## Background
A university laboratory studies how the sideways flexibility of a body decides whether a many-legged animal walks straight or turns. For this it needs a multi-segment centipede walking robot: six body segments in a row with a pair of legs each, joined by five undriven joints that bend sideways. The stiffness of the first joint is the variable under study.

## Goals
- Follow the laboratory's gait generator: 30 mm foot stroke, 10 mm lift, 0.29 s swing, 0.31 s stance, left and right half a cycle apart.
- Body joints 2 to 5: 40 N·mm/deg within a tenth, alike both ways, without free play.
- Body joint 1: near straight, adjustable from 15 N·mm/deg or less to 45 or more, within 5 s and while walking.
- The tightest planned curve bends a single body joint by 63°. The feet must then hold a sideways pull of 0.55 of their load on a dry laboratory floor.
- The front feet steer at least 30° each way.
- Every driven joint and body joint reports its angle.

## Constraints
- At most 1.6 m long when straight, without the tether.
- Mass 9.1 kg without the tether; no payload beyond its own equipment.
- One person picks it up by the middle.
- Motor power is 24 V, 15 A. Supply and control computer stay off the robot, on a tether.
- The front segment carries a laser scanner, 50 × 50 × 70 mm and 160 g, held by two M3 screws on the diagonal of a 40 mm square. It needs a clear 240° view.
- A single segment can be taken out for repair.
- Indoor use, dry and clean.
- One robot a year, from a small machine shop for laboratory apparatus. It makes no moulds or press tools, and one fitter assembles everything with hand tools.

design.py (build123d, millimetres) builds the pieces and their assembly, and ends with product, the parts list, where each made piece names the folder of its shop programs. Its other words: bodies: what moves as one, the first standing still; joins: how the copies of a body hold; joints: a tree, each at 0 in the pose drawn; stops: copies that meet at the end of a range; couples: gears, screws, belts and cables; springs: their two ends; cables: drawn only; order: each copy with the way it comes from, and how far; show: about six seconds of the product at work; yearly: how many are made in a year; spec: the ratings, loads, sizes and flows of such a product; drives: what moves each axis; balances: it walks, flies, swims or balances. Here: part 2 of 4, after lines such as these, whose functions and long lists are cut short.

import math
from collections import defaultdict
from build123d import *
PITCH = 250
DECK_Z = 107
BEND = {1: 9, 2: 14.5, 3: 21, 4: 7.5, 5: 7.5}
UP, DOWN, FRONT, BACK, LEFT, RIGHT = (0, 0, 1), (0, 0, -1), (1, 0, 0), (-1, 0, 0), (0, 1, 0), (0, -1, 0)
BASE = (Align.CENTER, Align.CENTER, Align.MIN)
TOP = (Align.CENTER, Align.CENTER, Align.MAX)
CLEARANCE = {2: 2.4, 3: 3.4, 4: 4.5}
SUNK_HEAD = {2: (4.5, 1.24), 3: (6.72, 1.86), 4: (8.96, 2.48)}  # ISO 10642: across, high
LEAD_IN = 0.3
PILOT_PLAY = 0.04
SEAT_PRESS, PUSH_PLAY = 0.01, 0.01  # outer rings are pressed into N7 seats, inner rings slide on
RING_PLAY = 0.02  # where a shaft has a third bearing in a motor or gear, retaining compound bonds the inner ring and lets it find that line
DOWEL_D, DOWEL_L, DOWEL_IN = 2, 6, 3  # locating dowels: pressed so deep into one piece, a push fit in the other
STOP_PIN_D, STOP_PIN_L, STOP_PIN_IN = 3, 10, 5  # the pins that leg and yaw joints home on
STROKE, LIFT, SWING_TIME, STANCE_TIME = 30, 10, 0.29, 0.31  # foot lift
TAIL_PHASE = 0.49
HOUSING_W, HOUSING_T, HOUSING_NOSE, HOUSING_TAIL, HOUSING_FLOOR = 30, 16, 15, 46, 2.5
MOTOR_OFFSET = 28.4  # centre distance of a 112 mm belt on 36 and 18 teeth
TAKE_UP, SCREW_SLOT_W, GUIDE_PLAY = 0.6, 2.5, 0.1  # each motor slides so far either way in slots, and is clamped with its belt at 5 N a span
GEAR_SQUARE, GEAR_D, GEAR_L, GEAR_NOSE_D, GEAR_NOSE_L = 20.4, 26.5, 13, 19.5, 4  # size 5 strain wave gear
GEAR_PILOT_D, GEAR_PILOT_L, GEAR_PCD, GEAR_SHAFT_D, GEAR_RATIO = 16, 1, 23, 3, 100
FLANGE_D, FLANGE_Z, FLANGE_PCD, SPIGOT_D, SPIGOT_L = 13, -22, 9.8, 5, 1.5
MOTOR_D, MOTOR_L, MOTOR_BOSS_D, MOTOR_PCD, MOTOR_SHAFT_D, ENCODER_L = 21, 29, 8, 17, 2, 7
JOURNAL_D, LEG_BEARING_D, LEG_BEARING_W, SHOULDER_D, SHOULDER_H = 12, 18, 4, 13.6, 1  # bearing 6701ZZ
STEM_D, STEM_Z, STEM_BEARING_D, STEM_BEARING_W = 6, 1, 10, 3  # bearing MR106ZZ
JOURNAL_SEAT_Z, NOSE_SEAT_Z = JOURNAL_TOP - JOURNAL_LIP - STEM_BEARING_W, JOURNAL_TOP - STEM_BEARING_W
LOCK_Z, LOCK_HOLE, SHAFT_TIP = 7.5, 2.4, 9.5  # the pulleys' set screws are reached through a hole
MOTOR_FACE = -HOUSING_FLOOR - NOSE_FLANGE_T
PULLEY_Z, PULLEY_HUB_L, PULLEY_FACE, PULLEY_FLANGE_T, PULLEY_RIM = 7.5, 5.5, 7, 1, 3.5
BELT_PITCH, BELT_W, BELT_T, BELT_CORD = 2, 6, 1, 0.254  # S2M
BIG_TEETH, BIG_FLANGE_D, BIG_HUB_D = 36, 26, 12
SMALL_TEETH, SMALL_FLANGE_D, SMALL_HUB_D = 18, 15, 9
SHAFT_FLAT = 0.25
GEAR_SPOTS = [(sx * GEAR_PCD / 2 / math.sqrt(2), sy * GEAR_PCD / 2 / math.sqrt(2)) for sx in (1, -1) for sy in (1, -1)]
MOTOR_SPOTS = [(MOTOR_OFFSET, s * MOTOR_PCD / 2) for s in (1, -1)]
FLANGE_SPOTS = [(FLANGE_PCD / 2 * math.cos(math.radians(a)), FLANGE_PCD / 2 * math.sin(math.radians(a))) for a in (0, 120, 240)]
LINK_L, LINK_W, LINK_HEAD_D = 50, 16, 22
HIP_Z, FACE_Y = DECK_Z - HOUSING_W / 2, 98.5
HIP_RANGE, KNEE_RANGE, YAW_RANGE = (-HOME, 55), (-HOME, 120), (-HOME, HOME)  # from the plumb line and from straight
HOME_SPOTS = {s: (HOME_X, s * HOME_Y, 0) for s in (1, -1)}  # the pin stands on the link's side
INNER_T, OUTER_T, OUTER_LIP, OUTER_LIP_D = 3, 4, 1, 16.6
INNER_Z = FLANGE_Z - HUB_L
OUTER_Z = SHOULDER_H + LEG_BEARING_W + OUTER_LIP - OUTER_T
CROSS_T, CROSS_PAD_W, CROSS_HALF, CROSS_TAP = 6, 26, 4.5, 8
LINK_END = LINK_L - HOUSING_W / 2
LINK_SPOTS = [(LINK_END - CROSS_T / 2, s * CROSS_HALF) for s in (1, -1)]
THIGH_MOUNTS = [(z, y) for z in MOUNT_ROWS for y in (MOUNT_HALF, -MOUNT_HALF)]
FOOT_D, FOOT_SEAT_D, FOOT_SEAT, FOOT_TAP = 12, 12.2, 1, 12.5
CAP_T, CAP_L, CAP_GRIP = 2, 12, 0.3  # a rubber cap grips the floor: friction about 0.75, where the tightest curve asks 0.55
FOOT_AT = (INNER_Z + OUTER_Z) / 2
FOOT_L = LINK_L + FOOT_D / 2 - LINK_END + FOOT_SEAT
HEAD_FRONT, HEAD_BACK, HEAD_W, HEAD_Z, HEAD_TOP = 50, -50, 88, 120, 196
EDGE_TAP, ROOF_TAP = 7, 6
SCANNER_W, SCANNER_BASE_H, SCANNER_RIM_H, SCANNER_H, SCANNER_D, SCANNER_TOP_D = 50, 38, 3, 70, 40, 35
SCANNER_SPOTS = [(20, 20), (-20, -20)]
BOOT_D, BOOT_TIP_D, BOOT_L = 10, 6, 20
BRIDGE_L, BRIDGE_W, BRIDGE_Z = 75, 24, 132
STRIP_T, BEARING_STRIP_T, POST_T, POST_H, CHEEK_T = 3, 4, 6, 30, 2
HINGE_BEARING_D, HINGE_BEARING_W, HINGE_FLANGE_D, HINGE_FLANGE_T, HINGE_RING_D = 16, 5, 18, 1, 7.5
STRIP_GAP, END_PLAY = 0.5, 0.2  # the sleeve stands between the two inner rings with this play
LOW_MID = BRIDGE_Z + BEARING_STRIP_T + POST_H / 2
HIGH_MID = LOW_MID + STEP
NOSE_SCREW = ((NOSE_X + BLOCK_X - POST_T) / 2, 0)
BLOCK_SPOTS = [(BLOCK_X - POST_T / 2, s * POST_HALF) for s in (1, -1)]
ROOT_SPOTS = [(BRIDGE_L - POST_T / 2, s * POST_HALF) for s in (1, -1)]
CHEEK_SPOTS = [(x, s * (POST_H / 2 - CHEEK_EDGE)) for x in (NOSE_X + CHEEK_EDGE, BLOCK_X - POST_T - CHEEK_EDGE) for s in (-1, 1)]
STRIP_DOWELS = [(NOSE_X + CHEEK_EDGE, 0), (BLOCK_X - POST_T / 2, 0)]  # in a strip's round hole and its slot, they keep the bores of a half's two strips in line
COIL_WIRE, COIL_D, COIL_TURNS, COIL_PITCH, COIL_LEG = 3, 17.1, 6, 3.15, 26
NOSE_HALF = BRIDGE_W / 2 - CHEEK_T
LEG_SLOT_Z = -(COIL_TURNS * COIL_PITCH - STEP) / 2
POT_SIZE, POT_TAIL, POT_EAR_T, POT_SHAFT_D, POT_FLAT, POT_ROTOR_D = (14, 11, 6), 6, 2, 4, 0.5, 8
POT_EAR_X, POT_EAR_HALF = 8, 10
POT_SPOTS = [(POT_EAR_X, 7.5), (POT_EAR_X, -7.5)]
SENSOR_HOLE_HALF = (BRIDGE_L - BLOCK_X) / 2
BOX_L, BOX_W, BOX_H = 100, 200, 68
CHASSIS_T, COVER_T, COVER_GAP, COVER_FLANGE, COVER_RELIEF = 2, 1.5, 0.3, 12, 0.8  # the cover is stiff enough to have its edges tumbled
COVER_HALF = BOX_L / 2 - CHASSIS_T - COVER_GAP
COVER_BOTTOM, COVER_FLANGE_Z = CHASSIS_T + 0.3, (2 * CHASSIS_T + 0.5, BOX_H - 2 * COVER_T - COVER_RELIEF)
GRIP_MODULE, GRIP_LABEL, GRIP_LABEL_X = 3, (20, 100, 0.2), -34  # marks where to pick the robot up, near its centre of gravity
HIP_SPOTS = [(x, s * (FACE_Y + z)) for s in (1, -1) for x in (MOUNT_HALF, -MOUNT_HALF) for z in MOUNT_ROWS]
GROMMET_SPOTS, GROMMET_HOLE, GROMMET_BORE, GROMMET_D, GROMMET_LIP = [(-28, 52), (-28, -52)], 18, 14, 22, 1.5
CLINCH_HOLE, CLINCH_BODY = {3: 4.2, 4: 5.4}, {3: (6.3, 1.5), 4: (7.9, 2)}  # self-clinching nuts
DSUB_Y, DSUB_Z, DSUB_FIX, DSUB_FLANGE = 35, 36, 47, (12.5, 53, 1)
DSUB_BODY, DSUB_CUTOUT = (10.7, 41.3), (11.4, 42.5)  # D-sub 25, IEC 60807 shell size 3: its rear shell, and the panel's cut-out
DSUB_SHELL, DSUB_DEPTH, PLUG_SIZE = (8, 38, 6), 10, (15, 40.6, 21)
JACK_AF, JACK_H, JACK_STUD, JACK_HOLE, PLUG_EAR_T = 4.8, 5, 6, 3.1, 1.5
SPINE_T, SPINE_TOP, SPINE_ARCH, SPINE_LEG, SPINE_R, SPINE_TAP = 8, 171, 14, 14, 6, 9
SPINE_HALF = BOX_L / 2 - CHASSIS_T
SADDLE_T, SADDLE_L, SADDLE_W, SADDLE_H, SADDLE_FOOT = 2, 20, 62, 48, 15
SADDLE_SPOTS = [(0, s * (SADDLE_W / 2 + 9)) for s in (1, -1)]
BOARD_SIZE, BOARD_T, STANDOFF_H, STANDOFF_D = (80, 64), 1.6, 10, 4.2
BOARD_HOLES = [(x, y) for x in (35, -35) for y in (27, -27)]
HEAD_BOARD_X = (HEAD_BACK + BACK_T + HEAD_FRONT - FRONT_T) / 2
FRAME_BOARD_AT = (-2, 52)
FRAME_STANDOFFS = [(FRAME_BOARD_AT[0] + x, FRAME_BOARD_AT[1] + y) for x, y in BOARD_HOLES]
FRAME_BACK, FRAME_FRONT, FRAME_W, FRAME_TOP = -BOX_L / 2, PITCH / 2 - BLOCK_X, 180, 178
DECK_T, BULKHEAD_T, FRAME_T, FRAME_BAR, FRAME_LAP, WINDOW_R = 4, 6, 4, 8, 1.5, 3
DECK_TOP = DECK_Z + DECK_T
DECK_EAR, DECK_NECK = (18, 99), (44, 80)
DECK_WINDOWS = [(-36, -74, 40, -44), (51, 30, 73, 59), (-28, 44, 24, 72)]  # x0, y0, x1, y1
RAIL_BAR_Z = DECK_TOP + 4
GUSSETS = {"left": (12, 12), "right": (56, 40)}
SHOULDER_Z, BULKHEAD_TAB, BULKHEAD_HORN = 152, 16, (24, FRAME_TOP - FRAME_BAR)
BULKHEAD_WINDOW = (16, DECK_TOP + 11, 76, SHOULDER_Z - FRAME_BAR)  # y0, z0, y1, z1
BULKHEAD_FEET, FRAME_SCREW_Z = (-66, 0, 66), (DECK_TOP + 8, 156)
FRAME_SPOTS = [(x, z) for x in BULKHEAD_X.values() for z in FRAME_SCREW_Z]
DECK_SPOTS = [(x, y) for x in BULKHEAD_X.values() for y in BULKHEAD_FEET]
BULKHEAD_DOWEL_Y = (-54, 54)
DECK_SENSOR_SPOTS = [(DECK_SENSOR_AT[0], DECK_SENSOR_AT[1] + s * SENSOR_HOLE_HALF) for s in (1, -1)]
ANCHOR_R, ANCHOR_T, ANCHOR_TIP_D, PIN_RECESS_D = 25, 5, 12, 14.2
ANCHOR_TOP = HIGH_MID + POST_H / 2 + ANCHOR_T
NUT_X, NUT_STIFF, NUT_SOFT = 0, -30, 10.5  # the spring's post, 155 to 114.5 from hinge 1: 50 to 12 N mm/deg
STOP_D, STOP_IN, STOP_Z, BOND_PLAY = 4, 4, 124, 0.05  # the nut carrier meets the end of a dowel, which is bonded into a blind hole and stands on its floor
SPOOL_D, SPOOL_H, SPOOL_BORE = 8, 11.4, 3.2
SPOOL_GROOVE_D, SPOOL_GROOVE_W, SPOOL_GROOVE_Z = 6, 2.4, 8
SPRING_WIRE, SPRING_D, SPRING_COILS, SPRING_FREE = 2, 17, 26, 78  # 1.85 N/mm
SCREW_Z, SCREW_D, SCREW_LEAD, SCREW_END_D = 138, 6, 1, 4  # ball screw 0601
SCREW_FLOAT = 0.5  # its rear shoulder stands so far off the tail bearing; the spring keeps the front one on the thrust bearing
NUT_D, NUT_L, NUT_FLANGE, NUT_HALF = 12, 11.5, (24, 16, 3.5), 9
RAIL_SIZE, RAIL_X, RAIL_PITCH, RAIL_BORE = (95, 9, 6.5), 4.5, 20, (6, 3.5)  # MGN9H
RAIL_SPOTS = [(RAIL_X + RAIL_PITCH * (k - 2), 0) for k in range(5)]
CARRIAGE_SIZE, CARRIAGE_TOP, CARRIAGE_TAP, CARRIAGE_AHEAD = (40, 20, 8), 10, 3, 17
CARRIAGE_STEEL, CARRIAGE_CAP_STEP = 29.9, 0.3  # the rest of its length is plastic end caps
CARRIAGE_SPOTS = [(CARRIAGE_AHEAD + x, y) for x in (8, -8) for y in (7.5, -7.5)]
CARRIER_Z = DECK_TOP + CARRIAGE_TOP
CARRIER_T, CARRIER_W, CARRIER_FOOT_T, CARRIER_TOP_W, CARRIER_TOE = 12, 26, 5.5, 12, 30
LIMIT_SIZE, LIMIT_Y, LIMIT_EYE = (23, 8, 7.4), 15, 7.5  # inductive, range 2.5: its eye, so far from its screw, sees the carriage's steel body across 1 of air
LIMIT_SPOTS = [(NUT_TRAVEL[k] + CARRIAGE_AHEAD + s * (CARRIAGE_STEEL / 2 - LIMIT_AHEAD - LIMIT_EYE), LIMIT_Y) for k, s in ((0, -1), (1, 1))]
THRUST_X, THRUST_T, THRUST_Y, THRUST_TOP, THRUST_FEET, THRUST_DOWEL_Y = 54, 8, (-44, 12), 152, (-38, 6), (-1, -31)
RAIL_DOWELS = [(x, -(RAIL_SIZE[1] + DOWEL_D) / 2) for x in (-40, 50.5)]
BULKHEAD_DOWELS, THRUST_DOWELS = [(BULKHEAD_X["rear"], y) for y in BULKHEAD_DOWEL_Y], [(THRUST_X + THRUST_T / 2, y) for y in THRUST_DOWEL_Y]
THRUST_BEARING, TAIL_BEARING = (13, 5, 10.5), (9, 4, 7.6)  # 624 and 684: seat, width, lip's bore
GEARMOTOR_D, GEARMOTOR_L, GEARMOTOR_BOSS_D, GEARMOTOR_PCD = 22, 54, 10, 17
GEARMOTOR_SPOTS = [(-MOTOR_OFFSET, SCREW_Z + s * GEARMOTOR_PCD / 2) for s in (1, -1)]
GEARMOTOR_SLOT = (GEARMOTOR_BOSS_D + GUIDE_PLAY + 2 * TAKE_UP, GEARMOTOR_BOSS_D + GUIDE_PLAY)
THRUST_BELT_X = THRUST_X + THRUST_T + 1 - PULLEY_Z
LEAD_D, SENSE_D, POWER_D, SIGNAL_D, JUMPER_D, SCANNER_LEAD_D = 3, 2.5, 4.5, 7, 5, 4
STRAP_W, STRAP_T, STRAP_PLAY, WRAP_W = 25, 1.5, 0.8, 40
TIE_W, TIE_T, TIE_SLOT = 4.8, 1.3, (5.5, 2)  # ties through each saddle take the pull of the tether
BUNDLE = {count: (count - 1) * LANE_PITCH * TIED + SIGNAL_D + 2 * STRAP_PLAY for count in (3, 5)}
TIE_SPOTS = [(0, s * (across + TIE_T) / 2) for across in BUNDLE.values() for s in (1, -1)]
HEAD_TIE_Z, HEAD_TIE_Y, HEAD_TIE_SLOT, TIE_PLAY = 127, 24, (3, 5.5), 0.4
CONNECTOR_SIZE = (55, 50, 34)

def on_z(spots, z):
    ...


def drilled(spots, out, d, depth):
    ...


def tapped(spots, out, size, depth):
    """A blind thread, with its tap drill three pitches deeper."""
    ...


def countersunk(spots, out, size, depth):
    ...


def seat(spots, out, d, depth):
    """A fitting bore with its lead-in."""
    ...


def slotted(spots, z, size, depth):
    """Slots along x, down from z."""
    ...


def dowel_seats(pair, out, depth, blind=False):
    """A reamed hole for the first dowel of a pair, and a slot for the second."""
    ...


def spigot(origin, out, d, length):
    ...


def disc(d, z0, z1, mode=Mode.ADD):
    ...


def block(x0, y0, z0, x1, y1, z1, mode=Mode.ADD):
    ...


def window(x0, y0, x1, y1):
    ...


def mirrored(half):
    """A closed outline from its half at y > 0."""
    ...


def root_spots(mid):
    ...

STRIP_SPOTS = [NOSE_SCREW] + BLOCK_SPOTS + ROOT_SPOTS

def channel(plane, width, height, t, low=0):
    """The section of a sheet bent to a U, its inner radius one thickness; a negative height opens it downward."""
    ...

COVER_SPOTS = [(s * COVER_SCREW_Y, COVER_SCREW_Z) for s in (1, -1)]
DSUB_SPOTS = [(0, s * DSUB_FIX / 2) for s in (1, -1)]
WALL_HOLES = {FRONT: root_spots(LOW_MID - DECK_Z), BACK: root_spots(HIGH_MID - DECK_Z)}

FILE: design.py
def spine_outline():
    """Drawn flat: x along the module, y the height above the floor. It arches over the board's header."""
    inner, arch = SPINE_HALF - SPINE_LEG, SPINE_TOP - SPINE_ARCH
    front, back = (mid - POST_H / 2 for mid in (LOW_MID, HIGH_MID))
    with BuildSketch() as outline:
        Polygon((-SPINE_HALF, back), (-inner, back), (-inner, arch), (inner, arch), (inner, front), (SPINE_HALF, front), (SPINE_HALF, SPINE_TOP), (-SPINE_HALF, SPINE_TOP), align=None)
        fillet(outline.vertices().filter_by_position(Axis.Y, arch - 0.1, arch + 0.1), SPINE_R)
    return outline.sketch


SPINE_TAPS = {way: [(way[0] * SPINE_HALF, DECK_Z + z, SPINE_T / 2) for _, z in spots] for way, spots in WALL_HOLES.items()}


def make_spine():
    with BuildPart() as part:
        extrude(spine_outline(), SPINE_T)
        for way, spots in SPINE_TAPS.items():
            tapped(spots, way, 4, SPINE_TAP)
    return part.part


def make_cover():
    neck, flat = COVER_HALF - 2 * COVER_T - COVER_RELIEF, BOX_W / 2 - 2 * COVER_T
    with BuildPart() as part:
        extrude(channel(Plane.YZ, BOX_W, COVER_BOTTOM - BOX_H, COVER_T, BOX_H), neck, both=True)
        block(-COVER_HALF, -flat + COVER_RELIEF, BOX_H - COVER_T, COVER_HALF, flat - COVER_RELIEF, BOX_H)
        for s in (1, -1):
            flanges = channel(Plane.XY.offset(COVER_FLANGE_Z[0]), 2 * COVER_HALF, -s * COVER_FLANGE, COVER_T, s * BOX_W / 2)
            extrude(flanges, COVER_FLANGE_Z[1] - COVER_FLANGE_Z[0], dir=UP)
        for way in (FRONT, BACK):
            drilled([(way[0] * COVER_HALF, y, z) for y, z in COVER_SPOTS], way, CLINCH_HOLE[3], COVER_T)
    return part.part


def make_cable_saddle():
    half, t = (SADDLE_W - SADDLE_T) / 2, SADDLE_T
    with BuildPart() as part:
        with BuildSketch(Plane.YZ):
            with BuildLine():
                reach = SADDLE_W / 2 + SADDLE_FOOT
                FilletPolyline((-reach, -t / 2), (-half, -t / 2), (-half, t / 2 - SADDLE_H), (half, t / 2 - SADDLE_H), (half, -t / 2), (reach, -t / 2), radius=1.5 * t)
            trace(line_width=t)
        extrude(amount=SADDLE_L / 2, both=True)
        drilled(on_z(SADDLE_SPOTS, 0), UP, CLEARANCE[3], t)
        with Locations(*on_z(TIE_SPOTS, -SADDLE_H)):
            Box(*TIE_SLOT, t, align=BASE, mode=Mode.SUBTRACT)
    return part.part


def make_driver_board():
    with BuildPart() as part:
        Box(*BOARD_SIZE, BOARD_T, align=BASE)
        drilled(on_z(BOARD_HOLES, BOARD_T), UP, 3.2, BOARD_T)
    return part.part


def make_head_board():
    return make_driver_board()


def make_adjuster_board():
    return make_driver_board()


# ---------------------------------------------------------------- open frame and stiffness adjuster
def deck_outline():
    half = FRAME_W / 2
    with BuildSketch() as outline:
        Polygon(*mirrored([(FRAME_FRONT + FRAME_LAP, DECK_NECK[1]), (DECK_NECK[0], DECK_NECK[1]), (DECK_NECK[0] - 4, half), (DECK_EAR[0] + 4, half), DECK_EAR,
                           (-DECK_EAR[0], DECK_EAR[1]), (-DECK_EAR[0] - 4, half), (FRAME_BACK - FRAME_LAP, half)]), align=None)
        for corners in DECK_WINDOWS:
            window(*corners)
    return outline.sketch


THRUST_SPOTS = [(THRUST_X + THRUST_T / 2, y) for y in THRUST_FEET]


def make_adjuster_deck():
    with BuildPart() as part:
        extrude(deck_outline(), DECK_T)
        drilled(on_z(HIP_SPOTS + DECK_SPOTS + THRUST_SPOTS, DECK_T), UP, CLEARANCE[3], DECK_T)
        drilled(on_z(RAIL_SPOTS + LIMIT_SPOTS + SADDLE_SPOTS, DECK_T), UP, 3, DECK_T)
        drilled(on_z(FRAME_STANDOFFS, DECK_T), UP, STANDOFF_D, DECK_T)
        drilled(on_z(DECK_SENSOR_SPOTS, DECK_T), UP, 2, DECK_T)
        seat(on_z(RAIL_DOWELS + BULKHEAD_DOWELS, DECK_T), UP, DOWEL_D, DECK_T)
        seat(on_z(THRUST_DOWELS, 0), DOWN, DOWEL_D, DECK_T)
    return part.part


def side_frame_outline(gusset):
    x0, x1, z0, z1 = FRAME_BACK + FRAME_BAR, FRAME_FRONT - FRAME_BAR, RAIL_BAR_Z + FRAME_BAR, FRAME_TOP - FRAME_BAR
    back, front = FRAME_BACK - FRAME_LAP, FRAME_FRONT + FRAME_LAP
    with BuildSketch() as opening:
        Polygon((x0, z0), (x1, z0), (x1, z1), (x0 + gusset[0], z1), (x0, z1 - gusset[1]), align=None)
        fillet(opening.vertices(), WINDOW_R)
    with BuildSketch() as outline:
        Polygon((back, DECK_Z), (x0, DECK_Z), (x0, RAIL_BAR_Z), (x1, RAIL_BAR_Z), (x1, DECK_Z), (front, DECK_Z), (front, FRAME_TOP), (back, FRAME_TOP), align=None)
        fillet(outline.vertices(), 2)
        add(opening.sketch, mode=Mode.SUBTRACT)
    return outline.sketch


def side_frame(gusset):
    with BuildPart() as part:
        extrude(side_frame_outline(gusset), FRAME_T)
        drilled(on_z(FRAME_SPOTS, FRAME_T), UP, CLEARANCE[3], FRAME_T)
    return part.part


def make_left_frame():
    return side_frame(GUSSETS["left"])


def make_right_frame():
    return side_frame(GUSSETS["right"])


def bulkhead_outline(top):
    half, (horn, horn_z) = FRAME_W / 2, BULKHEAD_HORN
    side = [(half, DECK_TOP), (half, horn_z), (half - FRAME_BAR, horn_z), (half - horn, SHOULDER_Z), (BULKHEAD_TAB + FRAME_BAR, SHOULDER_Z), (BULKHEAD_TAB, top)]
    with BuildSketch() as outline:
        Polygon(*side, *[(-y, z) for y, z in reversed(side)], align=None)
        fillet(outline.vertices().filter_by_position(Axis.Y, SHOULDER_Z - 1, SHOULDER_Z + 1), 6)
        y0, z0, y1, z1 = BULKHEAD_WINDOW
        for s in (1, -1):
            window(s * y0, z0, s * y1, z1)
    return outline.sketch


BULKHEAD_TAPS = {RIGHT: [(y, DECK_TOP, BULKHEAD_T / 2) for y in BULKHEAD_FEET], FRONT: [(FRAME_W / 2, z, BULKHEAD_T / 2) for z in FRAME_SCREW_Z],
                 BACK: [(-FRAME_W / 2, z, BULKHEAD_T / 2) for z in FRAME_SCREW_Z]}


def make_rear_bulkhead():
    with BuildPart() as part:
        extrude(bulkhead_outline(HIGH_MID + POST_H / 2), BULKHEAD_T)
        drilled(on_z(root_spots(HIGH_MID), BULKHEAD_T), UP, 4, BULKHEAD_T)
        seat([(0, SCREW_Z, BULKHEAD_T)], UP, TAIL_BEARING[0] - SEAT_PRESS, TAIL_BEARING[1])
        drilled([(0, SCREW_Z, BULKHEAD_T)], UP, TAIL_BEARING[2], BULKHEAD_T)
        seat([(0, STOP_Z, BULKHEAD_T)], UP, STOP_D + BOND_PLAY, STOP_IN)
        dowel_seats([(y, DECK_TOP, BULKHEAD_T / 2) for y in BULKHEAD_DOWEL_Y], RIGHT, DOWEL_IN, blind=True)
        for way, spots in BULKHEAD_TAPS.items():
            tapped(spots, way, 3, EDGE_TAP)
    return part.part


def make_front_bulkhead():
    with BuildPart() as part:
        extrude(bulkhead_outline(LOW_MID + POST_H / 2), BULKHEAD_T)
        countersunk(on_z(root_spots(LOW_MID), 0), DOWN, 3, BULKHEAD_T)
        for way, spots in BULKHEAD_TAPS.items():
            tapped(spots, way, 3, EDGE_TAP)
    return part.part


def thrust_outline():
    with BuildSketch() as outline:
        with Locations((sum(THRUST_Y) / 2, (DECK_TOP + THRUST_TOP) / 2)):
            Rectangle(THRUST_Y[1] - THRUST_Y[0], THRUST_TOP - DECK_TOP)
        chamfer(outline.vertices().group_by(Axis.Y)[-1], 5)
    return outline.sketch


def make_thrust_block():
    """Carries the ball screw's thrust bearing, and the gearmotor in slots that tension its belt."""
    with BuildPart() as part:
        extrude(thrust_outline(), THRUST_T)
        seat([(0, SCREW_Z, 0)], DOWN, THRUST_BEARING[0] - SEAT_PRESS, THRUST_BEARING[1])
        drilled([(0, SCREW_Z, 0)], DOWN, THRUST_BEARING[2], THRUST_T)
        slotted([(-MOTOR_OFFSET, SCREW_Z)], THRUST_T, GEARMOTOR_SLOT, THRUST_T)
        slotted(GEARMOTOR_SPOTS, THRUST_T, (SCREW_SLOT_W + 2 * TAKE_UP, SCREW_SLOT_W), THRUST_T)
        seat([(0, STOP_Z, 0)], DOWN, STOP_D + BOND_PLAY, STOP_IN)
        dowel_seats([(y, DECK_TOP, THRUST_T / 2) for y in THRUST_DOWEL_Y], RIGHT, DOWEL_IN, blind=True)
        tapped([(y, DECK_TOP, THRUST_T / 2) for y in THRUST_FEET], RIGHT, 3, EDGE_TAP)
    return part.part


def carrier_outline():
    waist = SCREW_Z + NUT_FLANGE[1] / 2
    side = [(CARRIER_W / 2, CARRIER_Z), (CARRIER_W / 2, waist), (CARRIER_TOP_W / 2, ANCHOR_TOP)]
    with BuildSketch() as outline:
        Polygon(*side, *[(-y, z) for y, z in reversed(side)], align=None)
    return outline.sketch


NUT_SPOTS = [(s * NUT_HALF, SCREW_Z) for s in (1, -1)]


def make_nut_carrier():
    """Drawn flat like the bulkheads; z runs forward from the spring's post."""
    with BuildPart() as part:
        extrude(carrier_outline(), CARRIER_T / 2, both=True)
        block(-CARRIER_W / 2, CARRIER_Z, 0, CARRIER_W / 2, CARRIER_Z + CARRIER_FOOT_T, CARRIER_TOE)
        seat([(0, SCREW_Z, CARRIER_T / 2)], UP, NUT_D, CARRIER_T)
        drilled(on_z(NUT_SPOTS, CARRIER_T / 2), UP, 3, CARRIER_T)
        drilled([(y, CARRIER_Z, x) for x, y in CARRIAGE_SPOTS], RIGHT, CLEARANCE[3], CARRIER_FOOT_T)
        tapped([(0, ANCHOR_TOP, 0)], LEFT, 3, EDGE_TAP)
    return part.part


def make_spring_spool():
    with BuildPart() as part:
        disc(SPOOL_D, 0, SPOOL_GROOVE_Z - SPOOL_GROOVE_W / 2)
        disc(SPOOL_GROOVE_D, 0, SPOOL_H)
        disc(SPOOL_D, SPOOL_GROOVE_Z + SPOOL_GROOVE_W / 2, SPOOL_H)
        chamfer(part.edges().filter_by(GeomType.CIRCLE).sort_by(Axis.Z)[-1], LEAD_IN)
        drilled([(0, 0, SPOOL_H)], UP, SPOOL_BORE, SPOOL_H)
    return part.part


ANCHOR_AT = (PITCH / 2 - ANCHOR_R * math.cos(math.radians(BEND[1])), -ANCHOR_R * math.sin(math.radians(BEND[1])))
SPRING_SPAN = math.dist(ANCHOR_AT, (NUT_X, 0))
SPRING_HOOK = (SPOOL_GROOVE_D + SPRING_WIRE) / 2  # each hook goes round its spool
SPRING_FITTED = SPRING_SPAN + 2 * SPRING_HOOK


def make_tension_spring():
    with BuildPart() as part:
        disc(SPRING_D, 0, SPRING_FITTED)
        disc(SPRING_D - 2 * SPRING_WIRE, 0, SPRING_FITTED, Mode.SUBTRACT)
    return part.part


# ---------------------------------------------------------------- bought units
def shaft_with_flat(d, z0, z1, flat_from):
    disc(d, z0, z1)
    block(-d, d / 2 - SHAFT_FLAT, flat_from, d, d, z1, Mode.SUBTRACT)


GEAR_BACK = -HOUSING_FLOOR - GEAR_L
FLANGE_BACK, UNIT_TAP = -12.5, 4


def make_gear_case():
    with BuildPart() as part:
        with BuildSketch(Plane.XY.offset(GEAR_BACK)):
            Rectangle(GEAR_SQUARE, GEAR_SQUARE)
            Circle(GEAR_D / 2, mode=Mode.INTERSECT)
        extrude(amount=GEAR_L)
        disc(GEAR_NOSE_D, GEAR_BACK - GEAR_NOSE_L, GEAR_BACK)
        disc(GEAR_PILOT_D - PILOT_PLAY, -HOUSING_FLOOR, GEAR_PILOT_L - HOUSING_FLOOR - 0.2)
        disc(FLANGE_D + 0.1, FLANGE_Z, FLANGE_BACK + 0.1, Mode.SUBTRACT)
        disc(GEAR_SHAFT_D + 0.1, FLANGE_Z, 0, Mode.SUBTRACT)
        drilled(on_z(GEAR_SPOTS, -HOUSING_FLOOR), UP, 2, UNIT_TAP)
    return part.part


def make_gear_flange():
    with BuildPart() as part:
        disc(FLANGE_D, FLANGE_Z, FLANGE_BACK)
        drilled([(0, 0, FLANGE_Z)], DOWN, SPIGOT_D, SPIGOT_L + 0.5)
        drilled(on_z(FLANGE_SPOTS, FLANGE_Z), DOWN, 2, UNIT_TAP)
    return part.part


def make_gear_input():
    with BuildPart() as part:
        shaft_with_flat(GEAR_SHAFT_D, FLANGE_BACK + 0.2, SHAFT_TIP, STEM_Z)
    return part.part


def motor_can(d, length, boss_d, shaft_d, pcd):
    """Its face is z = 0."""
    with BuildPart() as part:
        disc(d, -length, 0)
        chamfer(part.edges().filter_by(GeomType.CIRCLE).sort_by(Axis.Z)[-1], 0.5)
        disc(boss_d - PILOT_PLAY, 0, 1.5)
        disc(shaft_d + 0.1, 1 - length, 1.5, Mode.SUBTRACT)
        drilled([(0, s * pcd / 2, 0) for s in (1, -1)], UP, 2, UNIT_TAP + 1)
    return part.part


def make_motor_can():
    return motor_can(MOTOR_D, MOTOR_L, MOTOR_BOSS_D, MOTOR_SHAFT_D, MOTOR_PCD)


def make_motor_shaft():
    with BuildPart() as part:
        shaft_with_flat(MOTOR_SHAFT_D, 1.1 - MOTOR_L, SHAFT_TIP - MOTOR_FACE, STEM_Z - MOTOR_FACE)
    return part.part


def make_encoder():
    with BuildPart() as part:
        disc(MOTOR_D, -ENCODER_L, 0)
        fillet(part.edges().filter_by(GeomType.CIRCLE).sort_by(Axis.Z)[0], 1)
    return part.part


def make_gearmotor_can():
    return motor_can(GEARMOTOR_D, GEARMOTOR_L, GEARMOTOR_BOSS_D, SCREW_END_D, GEARMOTOR_PCD)


def make_gearmotor_shaft():
    with BuildPart() as part:
        shaft_with_flat(SCREW_END_D, -20, 20, THRUST_T)
    return part.part


def tooth_radius(teeth):
    return teeth * BELT_PITCH / math.pi / 2 - BELT_CORD


HUB_LOCK_Z = PULLEY_Z + PULLEY_HUB_L / 2


def pulley(teeth, flange_d, hub_d, bore, screw, hub_z=PULLEY_Z, lock_z=HUB_LOCK_Z):
    low = PULLEY_Z + PULLEY_HUB_L + PULLEY_FLANGE_T
    top = low + PULLEY_FACE + PULLEY_FLANGE_T
    with BuildPart() as part:
        with BuildSketch(Plane.XY.offset(low)):
            Circle(tooth_radius(teeth))
            with PolarLocations(tooth_radius(teeth), teeth):
                Rectangle(1.5, 1.1, mode=Mode.SUBTRACT)
        extrude(amount=PULLEY_FACE)
        spigot((0, 0, low), DOWN, hub_d, low - hub_z)
        disc(flange_d, low - PULLEY_FLANGE_T, low)
        disc(flange_d, low + PULLEY_FACE, top)
        disc(flange_d - 2 * PULLEY_RIM, top - PULLEY_FLANGE_T / 2, top, Mode.SUBTRACT)
        disc(bore, hub_z, top, Mode.SUBTRACT)
        drilled([(0, hub_d / 2, lock_z)], LEFT, screw, hub_d / 2)
    return part.part


def stem_pulley(teeth, flange_d, bore):
    return pulley(teeth, flange_d, STEM_D - RING_PLAY, bore, 2, STEM_Z, LOCK_Z)


def make_foot_cap():
    """Its bore is moulded under size, so that it stretches over the foot."""
    r, bore = FOOT_D / 2, (FOOT_D - CAP_GRIP) / 2 - CAP_T
    with BuildPart() as part:
        with BuildSketch(Plane.XZ):
            with BuildLine():
                Polyline((bore, FOOT_L - r), (bore, FOOT_L - CAP_L), (r, FOOT_L - CAP_L), (r, FOOT_L - r))
                CenterArc((0, FOOT_L - r), r, 0, 90)
                Line((0, FOOT_L), (0, FOOT_L - r + bore))
                CenterArc((0, FOOT_L - r), bore, 0, 90)
            make_face()
        revolve(axis=Axis.Z)
    return part.part


def make_belt():
    """Its teeth are left off"""
    big, small = tooth_radius(BIG_TEETH), tooth_radius(SMALL_TEETH)
    lean = math.asin((big - small) / MOTOR_OFFSET)
    with BuildPart() as part:
        with BuildSketch(Plane.XY.offset(PULLEY_Z + PULLEY_HUB_L + PULLEY_FLANGE_T + (PULLEY_FACE - BELT_W) / 2)):
            for more, mode in ((BELT_T, Mode.ADD), (0, Mode.SUBTRACT)):
                a, b = [(x + (r + more) * math.sin(lean), (r + more) * math.cos(lean)) for x, r in ((0, big), (MOTOR_OFFSET, small))]
                with BuildLine():
                    Line(a, b)
                    ThreePointArc(b, (MOTOR_OFFSET + small + more, 0), (b[0], -b[1]))
                    Line((b[0], -b[1]), (a[0], -a[1]))
                    ThreePointArc((a[0], -a[1]), (-big - more, 0), a)
                make_face(mode=mode)
        extrude(amount=BELT_W)
    return part.part


def ring(bore, d, width):
    with BuildPart() as part:
        disc(d, 0, width)
        disc(bore, 0, width, Mode.SUBTRACT)
    return part.part


def inner_ring(bore, d, width):
    return ring(bore, bore + 0.32 * (d - bore), width)


def outer_ring(bore, d, width):
    return ring(bore + 0.32 * (d - bore) + 0.2, d, width)


def make_flanged_ring():
    with BuildPart() as part:
        disc(HINGE_BEARING_D, HINGE_FLANGE_T - HINGE_BEARING_W, 0)
        disc(HINGE_FLANGE_D, 0, HINGE_FLANGE_T)
        disc(HINGE_RING_D + 0.4, -HINGE_BEARING_W, HINGE_FLANGE_T, Mode.SUBTRACT)
    return part.part


def make_potentiometer():
    length, width, height = POT_SIZE
    with BuildPart() as part:
        block(-length / 2, -width / 2, -height, length / 2, width / 2, 0)
        block(POT_EAR_X - 3, -POT_EAR_HALF, -POT_EAR_T, POT_EAR_X + 3, POT_EAR_HALF, 0)
        block(length / 2, -4, -height, length / 2 + POT_TAIL, 4, -1.5)
        disc(width - 1, -0.5, 0, Mode.SUBTRACT)
        disc(POT_ROTOR_D + 0.1, 0.5 - height, 0, Mode.SUBTRACT)
        drilled(on_z(POT_SPOTS, 0), UP, 2.2, POT_EAR_T)
    return part.part


def make_pot_rotor():
    with BuildPart() as part:
        with BuildSketch(Plane.XY.offset(0.6 - POT_SIZE[2])):
            Circle(POT_ROTOR_D / 2)
            Circle(POT_SHAFT_D / 2, mode=Mode.SUBTRACT)
            with Locations((POT_SHAFT_D / 2 + 0.02, 0)):
                Rectangle(2 * POT_FLAT, POT_SHAFT_D)
        extrude(amount=POT_SIZE[2] - 1.2)
    return part.part


def make_scanner_base():
    with BuildPart() as part:
        with BuildSketch():
            RectangleRounded(SCANNER_W, SCANNER_W, 2)
        extrude(amount=SCANNER_BASE_H)
        drilled(on_z(SCANNER_SPOTS, 0), DOWN, 3, 6)
    return part.part


def make_scanner_hood():
    waist = 17
    with BuildPart() as part:
        with BuildSketch():
            RectangleRounded(SCANNER_W, SCANNER_W, 2)
        extrude(amount=SCANNER_RIM_H)
        disc(SCANNER_D, SCANNER_RIM_H, waist)
        with Locations((0, 0, waist)):
            Cone(SCANNER_D / 2 - 0.5, SCANNER_TOP_D / 2, SCANNER_H - SCANNER_BASE_H - waist, align=BASE)
        fillet(part.edges().filter_by(GeomType.CIRCLE).sort_by(Axis.Z)[-1], 1.5)
    return part.part


def make_scanner_boot():
    with BuildPart() as part:
        disc(BOOT_D, 0, BOOT_L / 2)
        with Locations((0, 0, BOOT_L / 2)):
            Cone(BOOT_D / 2, BOOT_TIP_D / 2, BOOT_L / 2, align=BASE)
    return part.part


def socket_shell():
    with BuildSketch(Plane.XY.offset(DSUB_FLANGE[2])) as shell:
        RectangleRounded(*DSUB_SHELL[:2], 2)
    return shell.sketch


def make_host_socket():
    with BuildPart() as part:
        Box(*DSUB_FLANGE, align=BASE)
        with BuildSketch(Plane.XY.offset(-DSUB_DEPTH)):
            RectangleRounded(*DSUB_BODY, 2.5)
        extrude(amount=DSUB_DEPTH)
        extrude(socket_shell(), DSUB_SHELL[2])
        drilled(on_z(DSUB_SPOTS, 0), DOWN, 3.1, DSUB_FLANGE[2])
    return part.part


def make_host_plug():
    with BuildPart() as part:
        with Locations((0, 0, DSUB_FLANGE[2])):
            Box(*PLUG_SIZE, align=BASE)
        chamfer(part.edges().group_by(Axis.Z)[-1], 2)
        with Locations((0, 0, DSUB_FLANGE[2] + JACK_H)):
            Box(*DSUB_FLANGE[:2], PLUG_EAR_T, align=BASE)
        drilled(on_z(DSUB_SPOTS, DSUB_FLANGE[2] + JACK_H), DOWN, 3.1, PLUG_EAR_T)
        extrude(socket_shell(), DSUB_SHELL[2], mode=Mode.SUBTRACT)
    return part.part


def make_grommet():
    with BuildPart() as part:
        disc(GROMMET_HOLE, 0, CHASSIS_T)
        disc(GROMMET_D, -GROMMET_LIP, 0)
        disc(GROMMET_D, CHASSIS_T, CHASSIS_T + GROMMET_LIP)
        disc(GROMMET_BORE, -GROMMET_LIP, CHASSIS_T + GROMMET_LIP, Mode.SUBTRACT)
    return part.part


def make_grip_label():
    with BuildPart() as part:
        Box(*GRIP_LABEL, align=BASE)
    return part.part


def strap(columns, width):
    """Wrapped round the bundle, which runs along x."""
    across, high = BUNDLE[columns], BUNDLE[3]
    with BuildPart() as part:
        with BuildSketch(Plane.YZ):
            RectangleRounded(across + 2 * STRAP_T, high + 2 * STRAP_T, SIGNAL_D / 2 + STRAP_T)
            RectangleRounded(across, high, SIGNAL_D / 2, mode=Mode.SUBTRACT)
        extrude(amount=width / 2, both=True)
    return part.part


def cable_tie(across, high, wall):
    """Round the bundle, down through two slots and under the wall, whose top is z = 0."""
    corner = min(SIGNAL_D / 2, high / 2 - TIE_PLAY)
    with BuildPart() as part:
        with BuildSketch(Plane.YZ) as loop:
            with Locations((0, -wall - TIE_T)):
                Rectangle(across + 2 * TIE_T, high + wall + 2 * TIE_T, align=(Align.CENTER, Align.MIN))
            fillet(loop.vertices().group_by(Axis.Y)[-1], corner + TIE_T)
            fillet(loop.vertices().group_by(Axis.Y)[0], TIE_T)
            with Locations((0, high / 2)):
                RectangleRounded(across, high, corner, mode=Mode.SUBTRACT)
            with Locations((0, -wall)):
                Rectangle(across, wall + high / 2, align=(Align.CENTER, Align.MIN), mode=Mode.SUBTRACT)
        extrude(amount=TIE_W / 2, both=True)
    return part.part


def make_tether_connector():
    length, width, height = CONNECTOR_SIZE
    with BuildPart() as part:
        with BuildSketch(Plane.YZ):
            RectangleRounded(width, height, 5)
        extrude(amount=-length)
        chamfer(part.faces().sort_by(Axis.X)[-1].edges(), 3)
        with BuildSketch(Plane.YZ.offset(-length)):
            RectangleRounded(width - 6, height - 6, 2)
        extrude(amount=12, mode=Mode.SUBTRACT)
    return part.part


def make_ball_screw():
    """Its groove is left off"""
    start = FRAME_BACK + BULKHEAD_T
    with BuildPart() as part:
        shaft_with_flat(SCREW_END_D, start - TAIL_BEARING[1], THRUST_BELT_X + 20, THRUST_X + THRUST_T)
        disc(SCREW_D - 0.6, start + SCREW_FLOAT, THRUST_X)
        disc(SCREW_D, start + 2, THRUST_X - 2)
    return part.part


def make_ball_nut():
    with BuildPart() as part:
        with BuildSketch():
            Circle(NUT_FLANGE[0] / 2)
            Rectangle(*NUT_FLANGE[:2], mode=Mode.INTERSECT)
        extrude(amount=NUT_FLANGE[2])
        disc(NUT_D - PILOT_PLAY, -NUT_L, 0)
        disc(SCREW_D + 0.1, -NUT_L, NUT_FLANGE[2], Mode.SUBTRACT)
        drilled([(s * NUT_HALF, 0, 0) for s in (1, -1)], DOWN, CLEARANCE[3], NUT_FLANGE[2])
    return part.part


def make_guide_rail():
    with BuildPart() as part:
        with Locations((RAIL_X, 0, 0)):
            Box(*RAIL_SIZE, align=BASE)
        drilled(on_z(RAIL_SPOTS, RAIL_SIZE[2]), UP, 3.5, RAIL_SIZE[2])
        drilled(on_z(RAIL_SPOTS, RAIL_SIZE[2]), UP, *RAIL_BORE)
    return part.part


def make_carriage():
    length, width, height = CARRIAGE_SIZE
    with BuildPart() as part:
        with Locations((CARRIAGE_AHEAD, 0, CARRIAGE_TOP - height)):
            Box(CARRIAGE_STEEL, width, height, align=BASE)
            Box(length, width - 2 * CARRIAGE_CAP_STEP, height - CARRIAGE_CAP_STEP, align=BASE)
        Box(RAIL_SIZE[0], RAIL_SIZE[1] + 0.1, RAIL_SIZE[2] + 0.1, align=BASE, mode=Mode.SUBTRACT)
        drilled(on_z(CARRIAGE_SPOTS, CARRIAGE_TOP), UP, 3, CARRIAGE_TAP)
    return part.part


def make_limit_switch():
    with BuildPart() as part:
        Box(*LIMIT_SIZE, align=BASE)
        drilled([(0, 0, 0)], DOWN, 3.1, LIMIT_SIZE[2])
    return part.part


def clinch_nut(size):
    (d, height), shank = CLINCH_BODY[size], 0.9
    with BuildPart() as part:
        disc(d, 0, height)
        disc(CLINCH_HOLE[size], -shank, 0)
        disc(size, -shank, height, Mode.SUBTRACT)
    return part.part


def hexagon(across, height):
    with BuildSketch() as outline:
        RegularPolygon(across / 2, 6, major_radius=False)
    extrude(outline.sketch, height)


def make_nut():
    with BuildPart() as part:
        hexagon(5.5, 2.4)
        disc(3, 0, 2.4, Mode.SUBTRACT)
    return part.part


def make_jack_post():
    with BuildPart() as part:
        hexagon(JACK_AF, JACK_H)
        disc(3, -JACK_STUD, 0)
        disc(3, 0.5, JACK_H, Mode.SUBTRACT)
    return part.part


def dowel(d, length):
    with BuildPart() as part:
        disc(d, 0, length)
        chamfer(part.edges().filter_by(GeomType.CIRCLE), d / 10)
    return part.part

def hex_socket(across, z, depth):
    with BuildSketch(Plane.XY.offset(z)) as socket:
        RegularPolygon(across / 2, 6, major_radius=False)
    extrude(socket.sketch, -depth, mode=Mode.SUBTRACT)


def cap_screw(size, length):
    head, key = {2: (3.8, 1.5), 3: (5.5, 2.5), 4: (7, 3)}[size]
    with BuildPart() as part:
        disc(head, 0, size)
        disc(size, -length, 0)
        hex_socket(key, size, 0.55 * size)
    return part.part


def button_screw(length, size=3, head=5.7, height=1.65, key=2):
    with BuildPart() as part:
        disc(size, -length, 0)
        disc(head, 0, 0.3)
        with Locations((0, 0, 0.3)):
            Cone(head / 2, 0.75 * key, height - 0.3, align=BASE)
        hex_socket(key, height, 1)
    return part.part


def sunk_screw(size, length):
    head, height = SUNK_HEAD[size]
    with BuildPart() as part:
        disc(size, -length, 0)
        Cone(head / 2 - height, head / 2, height, align=TOP)
        hex_socket(0.65 * size, 0, 0.45 * size)
    return part.part


def set_screw(size, length):
    with BuildPart() as part:
        disc(size, -length, 0)
        hex_socket(size / 2, 0, length / 3)
    return part.part


def pan_screw():
    with BuildPart() as part:
        disc(5.6, 0, 2.4)
        fillet(part.edges().filter_by(GeomType.CIRCLE).sort_by(Axis.Z)[-1], 1.2)
        disc(3, -6, 0)
        with Locations((0, 0, 2.4)):
            Box(3, 0.7, 1.2, align=TOP, mode=Mode.SUBTRACT)
            Box(0.7, 3, 1.2, align=TOP, mode=Mode.SUBTRACT)
    return part.part


# ---------------------------------------------------------------- layout: where each copy stands, what it moves with, and when it goes in
# Set screws, and all screws in legs, bridges and adjuster, go in with medium thread locker
SCREWS = {"Sunk screw M2x5": "ISO10642 M2x5", "Sunk screw M2x8": "ISO10642 M2x8", "Sunk screw M3x10": "ISO10642 M3x10", "Sunk screw M4x12": "ISO10642 M4x12", "Sunk screw M4x16": "ISO10642 M4x16",
          "Cap screw M2x4": "ISO4762 M2x4", "Cap screw M2x5": "ISO4762 M2x5", "Cap screw M2x8": "ISO4762 M2x8", "Cap screw M2x12": "ISO4762 M2x12", "Cap screw M2x25": "ISO4762 M2x25",
          "Cap screw M3x6": "ISO4762 M3x6", "Cap screw M3x8": "ISO4762 M3x8", "Cap screw M3x10": "ISO4762 M3x10", "Cap screw M3x12": "ISO4762 M3x12", "Cap screw M3x16": "ISO4762 M3x16",
          "Cap screw M4x16": "ISO4762 M4x16", "Button screw M3x6": "ISO7380 M3x6", "Button screw M3x5": "ISO7380 M3x5", "Button screw M3x10": "ISO7380 M3x10", "Button screw M3x12": "ISO7380 M3x12",
          "Set screw M2x2": "ISO4026 M2x2", "Set screw M2x3": "ISO4026 M2x3", "Set screw M3x4": "ISO4026 M3x4", "Cover screw": "ISO7045 M3x6"}
SIDES = {"left": 1, "right": -1}
MODULES, SPINED = range(1, 7), (3, 4, 5)
MODULE = {4: Location()}
for m in (3, 2, 1):
    MODULE[m] = MODULE[m + 1] * Pos(PITCH / 2, 0, 0) * Rot(0, 0, BEND[m]) * Pos(PITCH / 2, 0, 0)
for m in (5, 6):
    MODULE[m] = MODULE[m - 1] * Pos(-PITCH / 2, 0, 0) * Rot(0, 0, -BEND[m - 1]) * Pos(-PITCH / 2, 0, 0)

PLACES, BODIES = defaultdict(list), defaultdict(list, {"module 4": []})
JOINS, JOINTS, COUPLES, DRIVES, STOPS, SPRINGS, CABLES, ORDER = [], [], [], [], [], [], [], []
FINISH = []  # plugs, covers and the head's roof go on last, when the leads are laid and plugged in


def frame(origin, x, z):
    return Plane(origin, x_dir=x, z_dir=z).location


def point(place, *spot):
    return [round(v, 3) for v in (place * Pos(*spot)).position]


def heading(place, way):
    return [round(v, 6) for v in ((place * Pos(*way)).position - place.position).normalized()]


def latest(piece):
    return f"{piece}-{len(PLACES[piece])}"


def put(piece, body, place):
    PLACES[piece].append(place)
    BODIES[body].append(latest(piece))
    return latest(piece)


def step(names, place, way, travel):
    return {"put": [names] if isinstance(names, str) else names, "from": heading(place, way), "travel": travel}


def fit(piece, body, place, way=UP, travel=30):
    """One copy, and its step: it comes from that way in its own frame."""
    return step(put(piece, body, place), place, way, travel)


def several(piece, body, place, spots, out, travel=None):
    """Screws and other small parts in a pattern, their z along out."""
    travel = travel or float(SCREWS[piece].rpartition("x")[2]) + 2
    return step([put(piece, body, place * Plane(spot, z_dir=out).location) for spot in spots], place, out, travel)


def group(name, steps, place, way, travel):
    ORDER.append({"group": name, "steps": steps})
    return step("@" + name, place, way, travel)


def pressed(inserts, host):
    JOINS.extend([name, host["put"][0], "press"] for name in inserts["put"])
    return inserts


def dowels(piece, body, place, spots, out, depth, host):
    """Pressed so deep into the face that the spots lie on."""
    return pressed(several(piece, body, place, [Vector(spot) - Vector(out) * depth for spot in spots], out, depth + 2), host)


def bearing(name, outer_body, inner_body, place, host, way=UP, travel=10):
    """Both rings, the outer one pressed into the host."""
    rings = [put(name + " bearing outer", outer_body, place), put(name + " bearing inner", inner_body, place)]
    JOINS.append([rings[0], host["put"][0], "press"])
    return step(rings, place, way, travel)


def hinge(name, on, moves, place, axis=UP, **more):
    JOINTS.append({"name": name, "type": "hinge", "on": on, "moves": moves, "at": point(place, 0, 0, 0), "axis": heading(place, axis), **more})


def belt_stage(name, carrier, wheel_body, big, small, screws, lock_z, big_place, small_place, belt_place):
    """Both pulleys slide on together with the belt round them; each has a set screw on a flat. The motor is then drawn back in its slots and clamped."""
    pulleys, locks = [], []
    for piece, body, place, (screw, bore, length) in ((big, wheel_body, big_place, screws[0]), (small, name + " rotor", small_place, screws[1])):
        pulleys.append(put(piece, body, place))
        locks.append(several(screw, body, place, [(0, bore / 2 - SHAFT_FLAT + length, lock_z)], LEFT))
    belt = put("Timing belt", carrier, belt_place)
    hinge(name + " rotor", carrier, name + " rotor", small_place)
    COUPLES.append({"follows": name + " rotor", "drive": wheel_body, "between": pulleys[::-1], "belt": belt})
    return [group(name + " belt", [{"put": pulleys}, {"put": [belt], "in_place": "wound"}], belt_place, UP, 15), *locks]


def joint_drive(name, carrier, output, unit, turned, axis, limits):
    """Motor, belt and strain wave gear in their housing. unit is the housing's frame, turned the output's. Gives the steps before and after the link goes on."""
    beside = unit * Pos(MOTOR_OFFSET, 0, 0)
    motor_place = beside * Pos(0, 0, MOTOR_FACE)
    housing, nose = fit("Joint housing", carrier, unit), fit("Motor nose", carrier, beside)
    gear = [put("Gear case", carrier, unit), put("Gear flange", output, turned), put("Gear input", name + " input", unit)]
    motor = [put("Motor", carrier, motor_place), put("Motor shaft", name + " rotor", motor_place), put("Encoder", carrier, motor_place * Pos(0, 0, -MOTOR_L))]
    hinge(name, carrier, output, unit, axis, range=[round(v, 1) for v in limits])
    hinge(name + " input", carrier, name + " input", unit)
    COUPLES.append({"follows": name + " input", "drive": name, "ratio": -GEAR_RATIO * axis[2], "between": [gear[2], gear[1]], "unit": True})
    DRIVES.append({"joint": name, "by": motor[:2], "rated": 0.6, "peak": 1.4, "speed": 300})
    stems = [bearing("Stem", carrier, name + " input", unit * Pos(0, 0, JOURNAL_SEAT_Z), housing, DOWN, 30), bearing("Stem", carrier, name + " rotor", beside * Pos(0, 0, NOSE_SEAT_Z), nose)]
    driver = [nose, stems[1], step(motor, unit, DOWN, 20)]
    core = [housing, stems[0], step(gear, unit, DOWN, 40), several("Sunk screw M2x5", carrier, unit, on_z(GEAR_SPOTS, 0), UP),
            group(name + " motor", driver, unit, DOWN, 40), several("Cap screw M2x8", carrier, unit, on_z(MOTOR_SPOTS, 0), UP)]
    screws = (("Set screw M2x2", GEAR_SHAFT_D, 2), ("Set screw M2x2", MOTOR_SHAFT_D, 2))
    belt = belt_stage(name, carrier, name + " input", "Large pulley", "Small pulley", screws, LOCK_Z, unit, beside, unit)
    JOINS.extend([rings["put"][1], latest(wheel), "glue"] for rings, wheel in zip(stems, ("Large pulley", "Small pulley")))
    return core, belt


def pitch_joint(name, carrier, link, unit, turned, axis, limits):
    """A drive with its stop pin, and the hub and the two side plates of the link that it turns."""
    core, belt = joint_drive(name, carrier, link, unit, turned, axis, limits)
    pin = dowels("Stop pin", carrier, unit, [HOME_SPOTS[axis[2]]], UP, STOP_PIN_IN, core[0])
    inner = [fit("Output hub", link, turned * Pos(0, 0, INNER_Z), DOWN), fit("Inner plate", link, turned * Pos(0, 0, INNER_Z - INNER_T), DOWN),
             several("Cap screw M2x25", link, turned, on_z(FLANGE_SPOTS, INNER_Z - INNER_T), DOWN)]
    plate = fit("Outer plate", link, turned * Pos(0, 0, OUTER_Z))
    STOPS.append({"joint": name, "at": round(limits[0], 1), "between": plate["put"] + pin["put"]})
    outer = [plate, bearing("Leg", link, carrier, turned * Pos(0, 0, SHOULDER_H), plate, DOWN)]
    return [core[0], pin, *core[1:], *inner, group(name + " plate", outer, turned, UP, 25), *belt]


def link_screws(link, turned):
    return [several("Cap screw M3x10", link, turned, on_z(LINK_SPOTS, OUTER_Z + OUTER_T), UP), several("Cap screw M3x10", link, turned, on_z(LINK_SPOTS, INNER_Z - INNER_T), DOWN)]


def leg_angles(m, side, cycles=0.0):
    """Thigh from the plumb line and knee from straight: the foot swings forward on half an ellipse and comes straight back."""
    phase, swing = (TAIL_PHASE + cycles - (6 - m) / 3 + (side == "left") / 2) % 1, SWING_TIME / (SWING_TIME + STANCE_TIME)
    if phase < swing:
        x, lift = -STROKE / 2 * math.cos(math.pi * phase / swing), LIFT * math.sin(math.pi * phase / swing)
    else:
        x, lift = STROKE / 2 - STROKE * (phase - swing) / (1 - swing), 0
    drop = HIP_Z - FOOT_D / 2 - lift
    knee = 2 * math.degrees(math.acos(math.hypot(x, drop) / (2 * LINK_L)))
    return math.degrees(math.atan2(x, drop)) + knee / 2, knee


def slant(angle):
    """The direction that lies so far forward of the plumb line."""
    return Vector(math.sin(math.radians(angle)), 0, -math.cos(math.radians(angle)))


KNEE_UNIT = {}


def leg(m, side, carrier):
    s, tag, (hip, knee) = SIDES[side], f"{side} {m}", leg_angles(m, side)
    out, hip_at = (0, s, 0), Vector(0, s * FACE_Y, HIP_Z)
    knee_at = hip_at + slant(hip) * LINK_L
    hip_unit, thigh = (MODULE[m] * frame(hip_at, x, out) for x in (BACK, slant(hip)))
    knee_unit, shank = (MODULE[m] * frame(knee_at, x, out) for x in (slant(hip + 90), slant(hip - knee)))
    KNEE_UNIT[m, side] = knee_unit
    cross = frame((LINK_END - CROSS_T, 0, 0), UP, FRONT)
    upper = pitch_joint("hip " + tag, carrier, "thigh " + tag, hip_unit, thigh, (0, 0, -s), [v - hip for v in HIP_RANGE])
    lower = pitch_joint("knee " + tag, "thigh " + tag, "shank " + tag, knee_unit, shank, (0, 0, s), [v - knee for v in KNEE_RANGE])
    bar = shank * cross
    sole = bar * Pos(FOOT_AT, 0, CROSS_T - FOOT_SEAT)
    foot = [fit("Foot bar", "shank " + tag, bar), fit("Foot", "shank " + tag, sole), several("Cap screw M4x16", "shank " + tag, bar, [(FOOT_AT, 0, 0)], DOWN)]
    foot.append(pressed(fit("Foot cap", "shank " + tag, sole, UP, 15), foot[1]))
    lower += [group("foot " + tag, foot, shank, FRONT, 20), *link_screws("shank " + tag, shank),
              fit("Thigh plate", "thigh " + tag, thigh * cross, DOWN, 20), several("Button screw M3x10", "thigh " + tag, thigh * cross, on_z(THIGH_MOUNTS, 0), DOWN)]
    return upper + [group("lower leg " + tag, lower, thigh, FRONT, 30), *link_screws("thigh " + tag, thigh)]


def body_legs(m, screw, deck):
    legs = [group(f"leg {side} {m}", leg(m, side, f"module {m}"), MODULE[m], DOWN, 30) for side in SIDES]
    return legs + [several(screw, f"module {m}", MODULE[m], on_z(HIP_SPOTS, DECK_Z + deck), UP)]


def saddle(m):
    return [fit("Cable saddle", f"module {m}", MODULE[m] * Pos(0, 0, DECK_Z), DOWN), several("Button screw M3x6", f"module {m}", MODULE[m], on_z(SADDLE_SPOTS, DECK_Z - SADDLE_T), DOWN)]


def standoffs(body, board, host):
    return pressed(step([put("Standoff", body, board * Pos(x, y, -STANDOFF_H)) for x, y in BOARD_HOLES], board, DOWN, 12), host)


def mounted_board(piece, body, board):
    return [fit(piece, body, board, UP, 70), several("Button screw M3x6", body, board, on_z(BOARD_HOLES, BOARD_T), UP)]


def clinches(size, body, place, spots, inward, host):
    return pressed(several(f"Clinch nut M{size}", body, place, spots, inward, 5), host)


FRONT_HALF = {j: MODULE[j] * Pos(-PITCH / 2, 0, 0) for j in BEND}
REAR_HALF = {j: MODULE[j + 1] * Pos(PITCH / 2, 0, 0) * Rot(0, 0, 180) for j in BEND}
FLIP = Rot(180, 0, 0)
STOP_PAIRS, CLAMPS, SENSOR_PLACE = defaultdict(list), defaultdict(list), {}


def dowelled_block(piece, body, place):
    host = fit(piece, body, place)
    return [host, *(dowels("Dowel", body, place, on_z(STRIP_DOWELS, s * POST_H / 2), (0, 0, s), DOWEL_IN, host) for s in (1, -1))]


def cheek(body, place, s, low_corner):
    """Each has two screws at the hinge and one in its far, low corner; the one on the robot's left clamps the spring's leg."""
    return [step(put("Cheek plate", body, place * frame((0, s * NOSE_HALF + CHEEK_T * (s > 0), 0), FRONT, RIGHT)), place, (0, s, 0), 10),
            several("Button screw M3x6", body, place, [(x, s * BRIDGE_W / 2, z) for x, z in (*CHEEK_SPOTS[:2], low_corner)], (0, s, 0))]


def root_post(m, middle):
    screw = "Sunk screw M4x16" if m in SPINED else "Sunk screw M4x12"
    return [fit("Root post", f"module {m}", middle, BACK), several(screw, f"module {m}", middle, [(BRIDGE_L - POST_T, y, z) for y, z in root_spots(0)], BACK)]


def coil(j):
    place = REAR_HALF[j] * Pos(0, 0, LOW_MID + LEG_SLOT_Z) * Rot(0, 0, -90)
    name = put({2: "Second spring", 3: "Third spring"}.get(j, "Rear spring"), f"module {j + 1}", place)
    SPRINGS.append({"copy": name, "from": [f"module {j + 1}", point(place, COIL_D / 2, COIL_LEG, 0)],
                    "to": [f"module {j}", point(place * Rot(0, 0, BEND[j]), COIL_D / 2, -COIL_LEG, COIL_TURNS * COIL_PITCH)]})
    return step(name, FRONT_HALF[j], BACK, 30)


def front_half(j):
    """The half of bridge j that carries the pin, on the back of module j, with the sleeve and the spring fast in it."""
    body, middle = f"module {j}", FRONT_HALF[j] * Pos(0, 0, HIGH_MID)
    piece, thick, screw = ("Anchor arm", ANCHOR_T, "Cap screw M3x10") if j == 1 else ("Upper pin strip", STRIP_T, "Cap screw M3x8")
    steps, under = dowelled_block("Spring block", body, middle * FLIP), middle * Pos(0, 0, -POST_H / 2 - STRIP_T)
    STOP_PAIRS[j] += steps[0]["put"]
    steps += cheek(body, middle * FLIP, 1, CHEEK_SPOTS[3]) + ([coil(j)] if j > 1 else []) + cheek(body, middle * FLIP, -1, CHEEK_SPOTS[3])
    strip = fit("Lower pin strip", body, under)
    sleeve = pressed(fit("Spring sleeve", body, under * Pos(0, 0, -STRIP_GAP), UP, 10), strip)
    steps += [group(f"sleeve {j}", [strip, sleeve], middle, DOWN, 35), several("Cap screw M3x8", body, under, on_z([NOSE_SCREW] + BLOCK_SPOTS, 0), DOWN)]
    return root_post(j, middle) + [group(f"front block {j}", steps, middle, BACK, 20), several("Cap screw M3x8", body, under, on_z(ROOT_SPOTS, 0), DOWN),
                                   fit(piece, body, middle * Pos(0, 0, POST_H / 2)), several(screw, body, middle, on_z(STRIP_SPOTS, POST_H / 2 + thick), UP)]


def sensor_board(j, board, out):
    """out: the side of the board on which the screws' heads lie."""
    SENSOR_PLACE[j], body = board, f"module {j + 1}"
    return [fit("Sensor board", body, board, out, 9), several("Cap screw M2x5", body, board, [(s * SENSOR_HOLE_HALF, 0, BOARD_T * (out == UP)) for s in (1, -1)], out)]


def rear_half(j):
    """The half of bridge j that carries the bearings, on the front of module j + 1. Its second cheek plate waits for the spring."""
    body, middle = f"module {j + 1}", REAR_HALF[j] * Pos(0, 0, LOW_MID)
    steps = dowelled_block("Bulkhead block" if j == 1 else "Spring block", body, middle) + cheek(body, middle, 1, CHEEK_SPOTS[2])
    CLAMPS[j] = cheek(body, middle, -1, CHEEK_SPOTS[2])
    if j == 1:
        steps = [group("rear block 1", steps, middle, BACK, 30)]
    faces = {name: middle * turn * Pos(0, 0, -POST_H / 2 - BEARING_STRIP_T) for name, turn in (("Lower", Location()), ("Upper", FLIP))}
    for name, place in faces.items():
        strip, flange = fit(name + (" short strip" if j == 1 else " bearing strip"), body, place), place * Pos(0, 0, BEARING_STRIP_T)
        rings = [put("Hinge bearing outer", body, flange), put("Hinge bearing inner", f"module {j}", flange * Pos(0, 0, HINGE_FLANGE_T - HINGE_BEARING_W))]
        JOINS.append([rings[0], strip["put"][0], "press"])
        steps.append(group(f"{name.lower()} bearing strip {j}", [strip, step(rings, place, UP, 8)], place, DOWN, 20))
        steps.append(several("Cap screw M3x10", body, place, on_z(BLOCK_SPOTS + [NOSE_SCREW] * (j > 1 or name == "Lower"), 0), DOWN))
    STOP_PAIRS[j] += strip["put"]
    if j == 1:
        return steps + [several("Sunk screw M3x10", body, place, [(*NOSE_SCREW, 0)], DOWN)]
    board = middle * frame((BRIDGE_L - POST_T / 2 - SENSOR_HOLE_HALF, -BRIDGE_W / 2 - BOARD_T, 0), FRONT, LEFT)
    return [*root_post(j + 1, middle), group(f"rear block {j}", steps, middle, BACK, 20),
            *(several("Cap screw M3x10", body, place, on_z(ROOT_SPOTS, 0), DOWN) for place in faces.values()), *sensor_board(j, board, DOWN)]


BOARD = {m: MODULE[m] * Pos(0, 0, DECK_Z + STANDOFF_H) * Rot(0, 0, 90) for m in (3, 4, 5, 6)}
BOARD[2] = MODULE[2] * Pos(*FRAME_BOARD_AT, DECK_Z + STANDOFF_H)
BOARD[1] = MODULE[1] * Pos(HEAD_BOARD_X, 0, HEAD_TOP - STANDOFF_H) * FLIP


def chassis_of(m):
    return "Tail chassis" if m == MODULES[-1] else "Chassis"
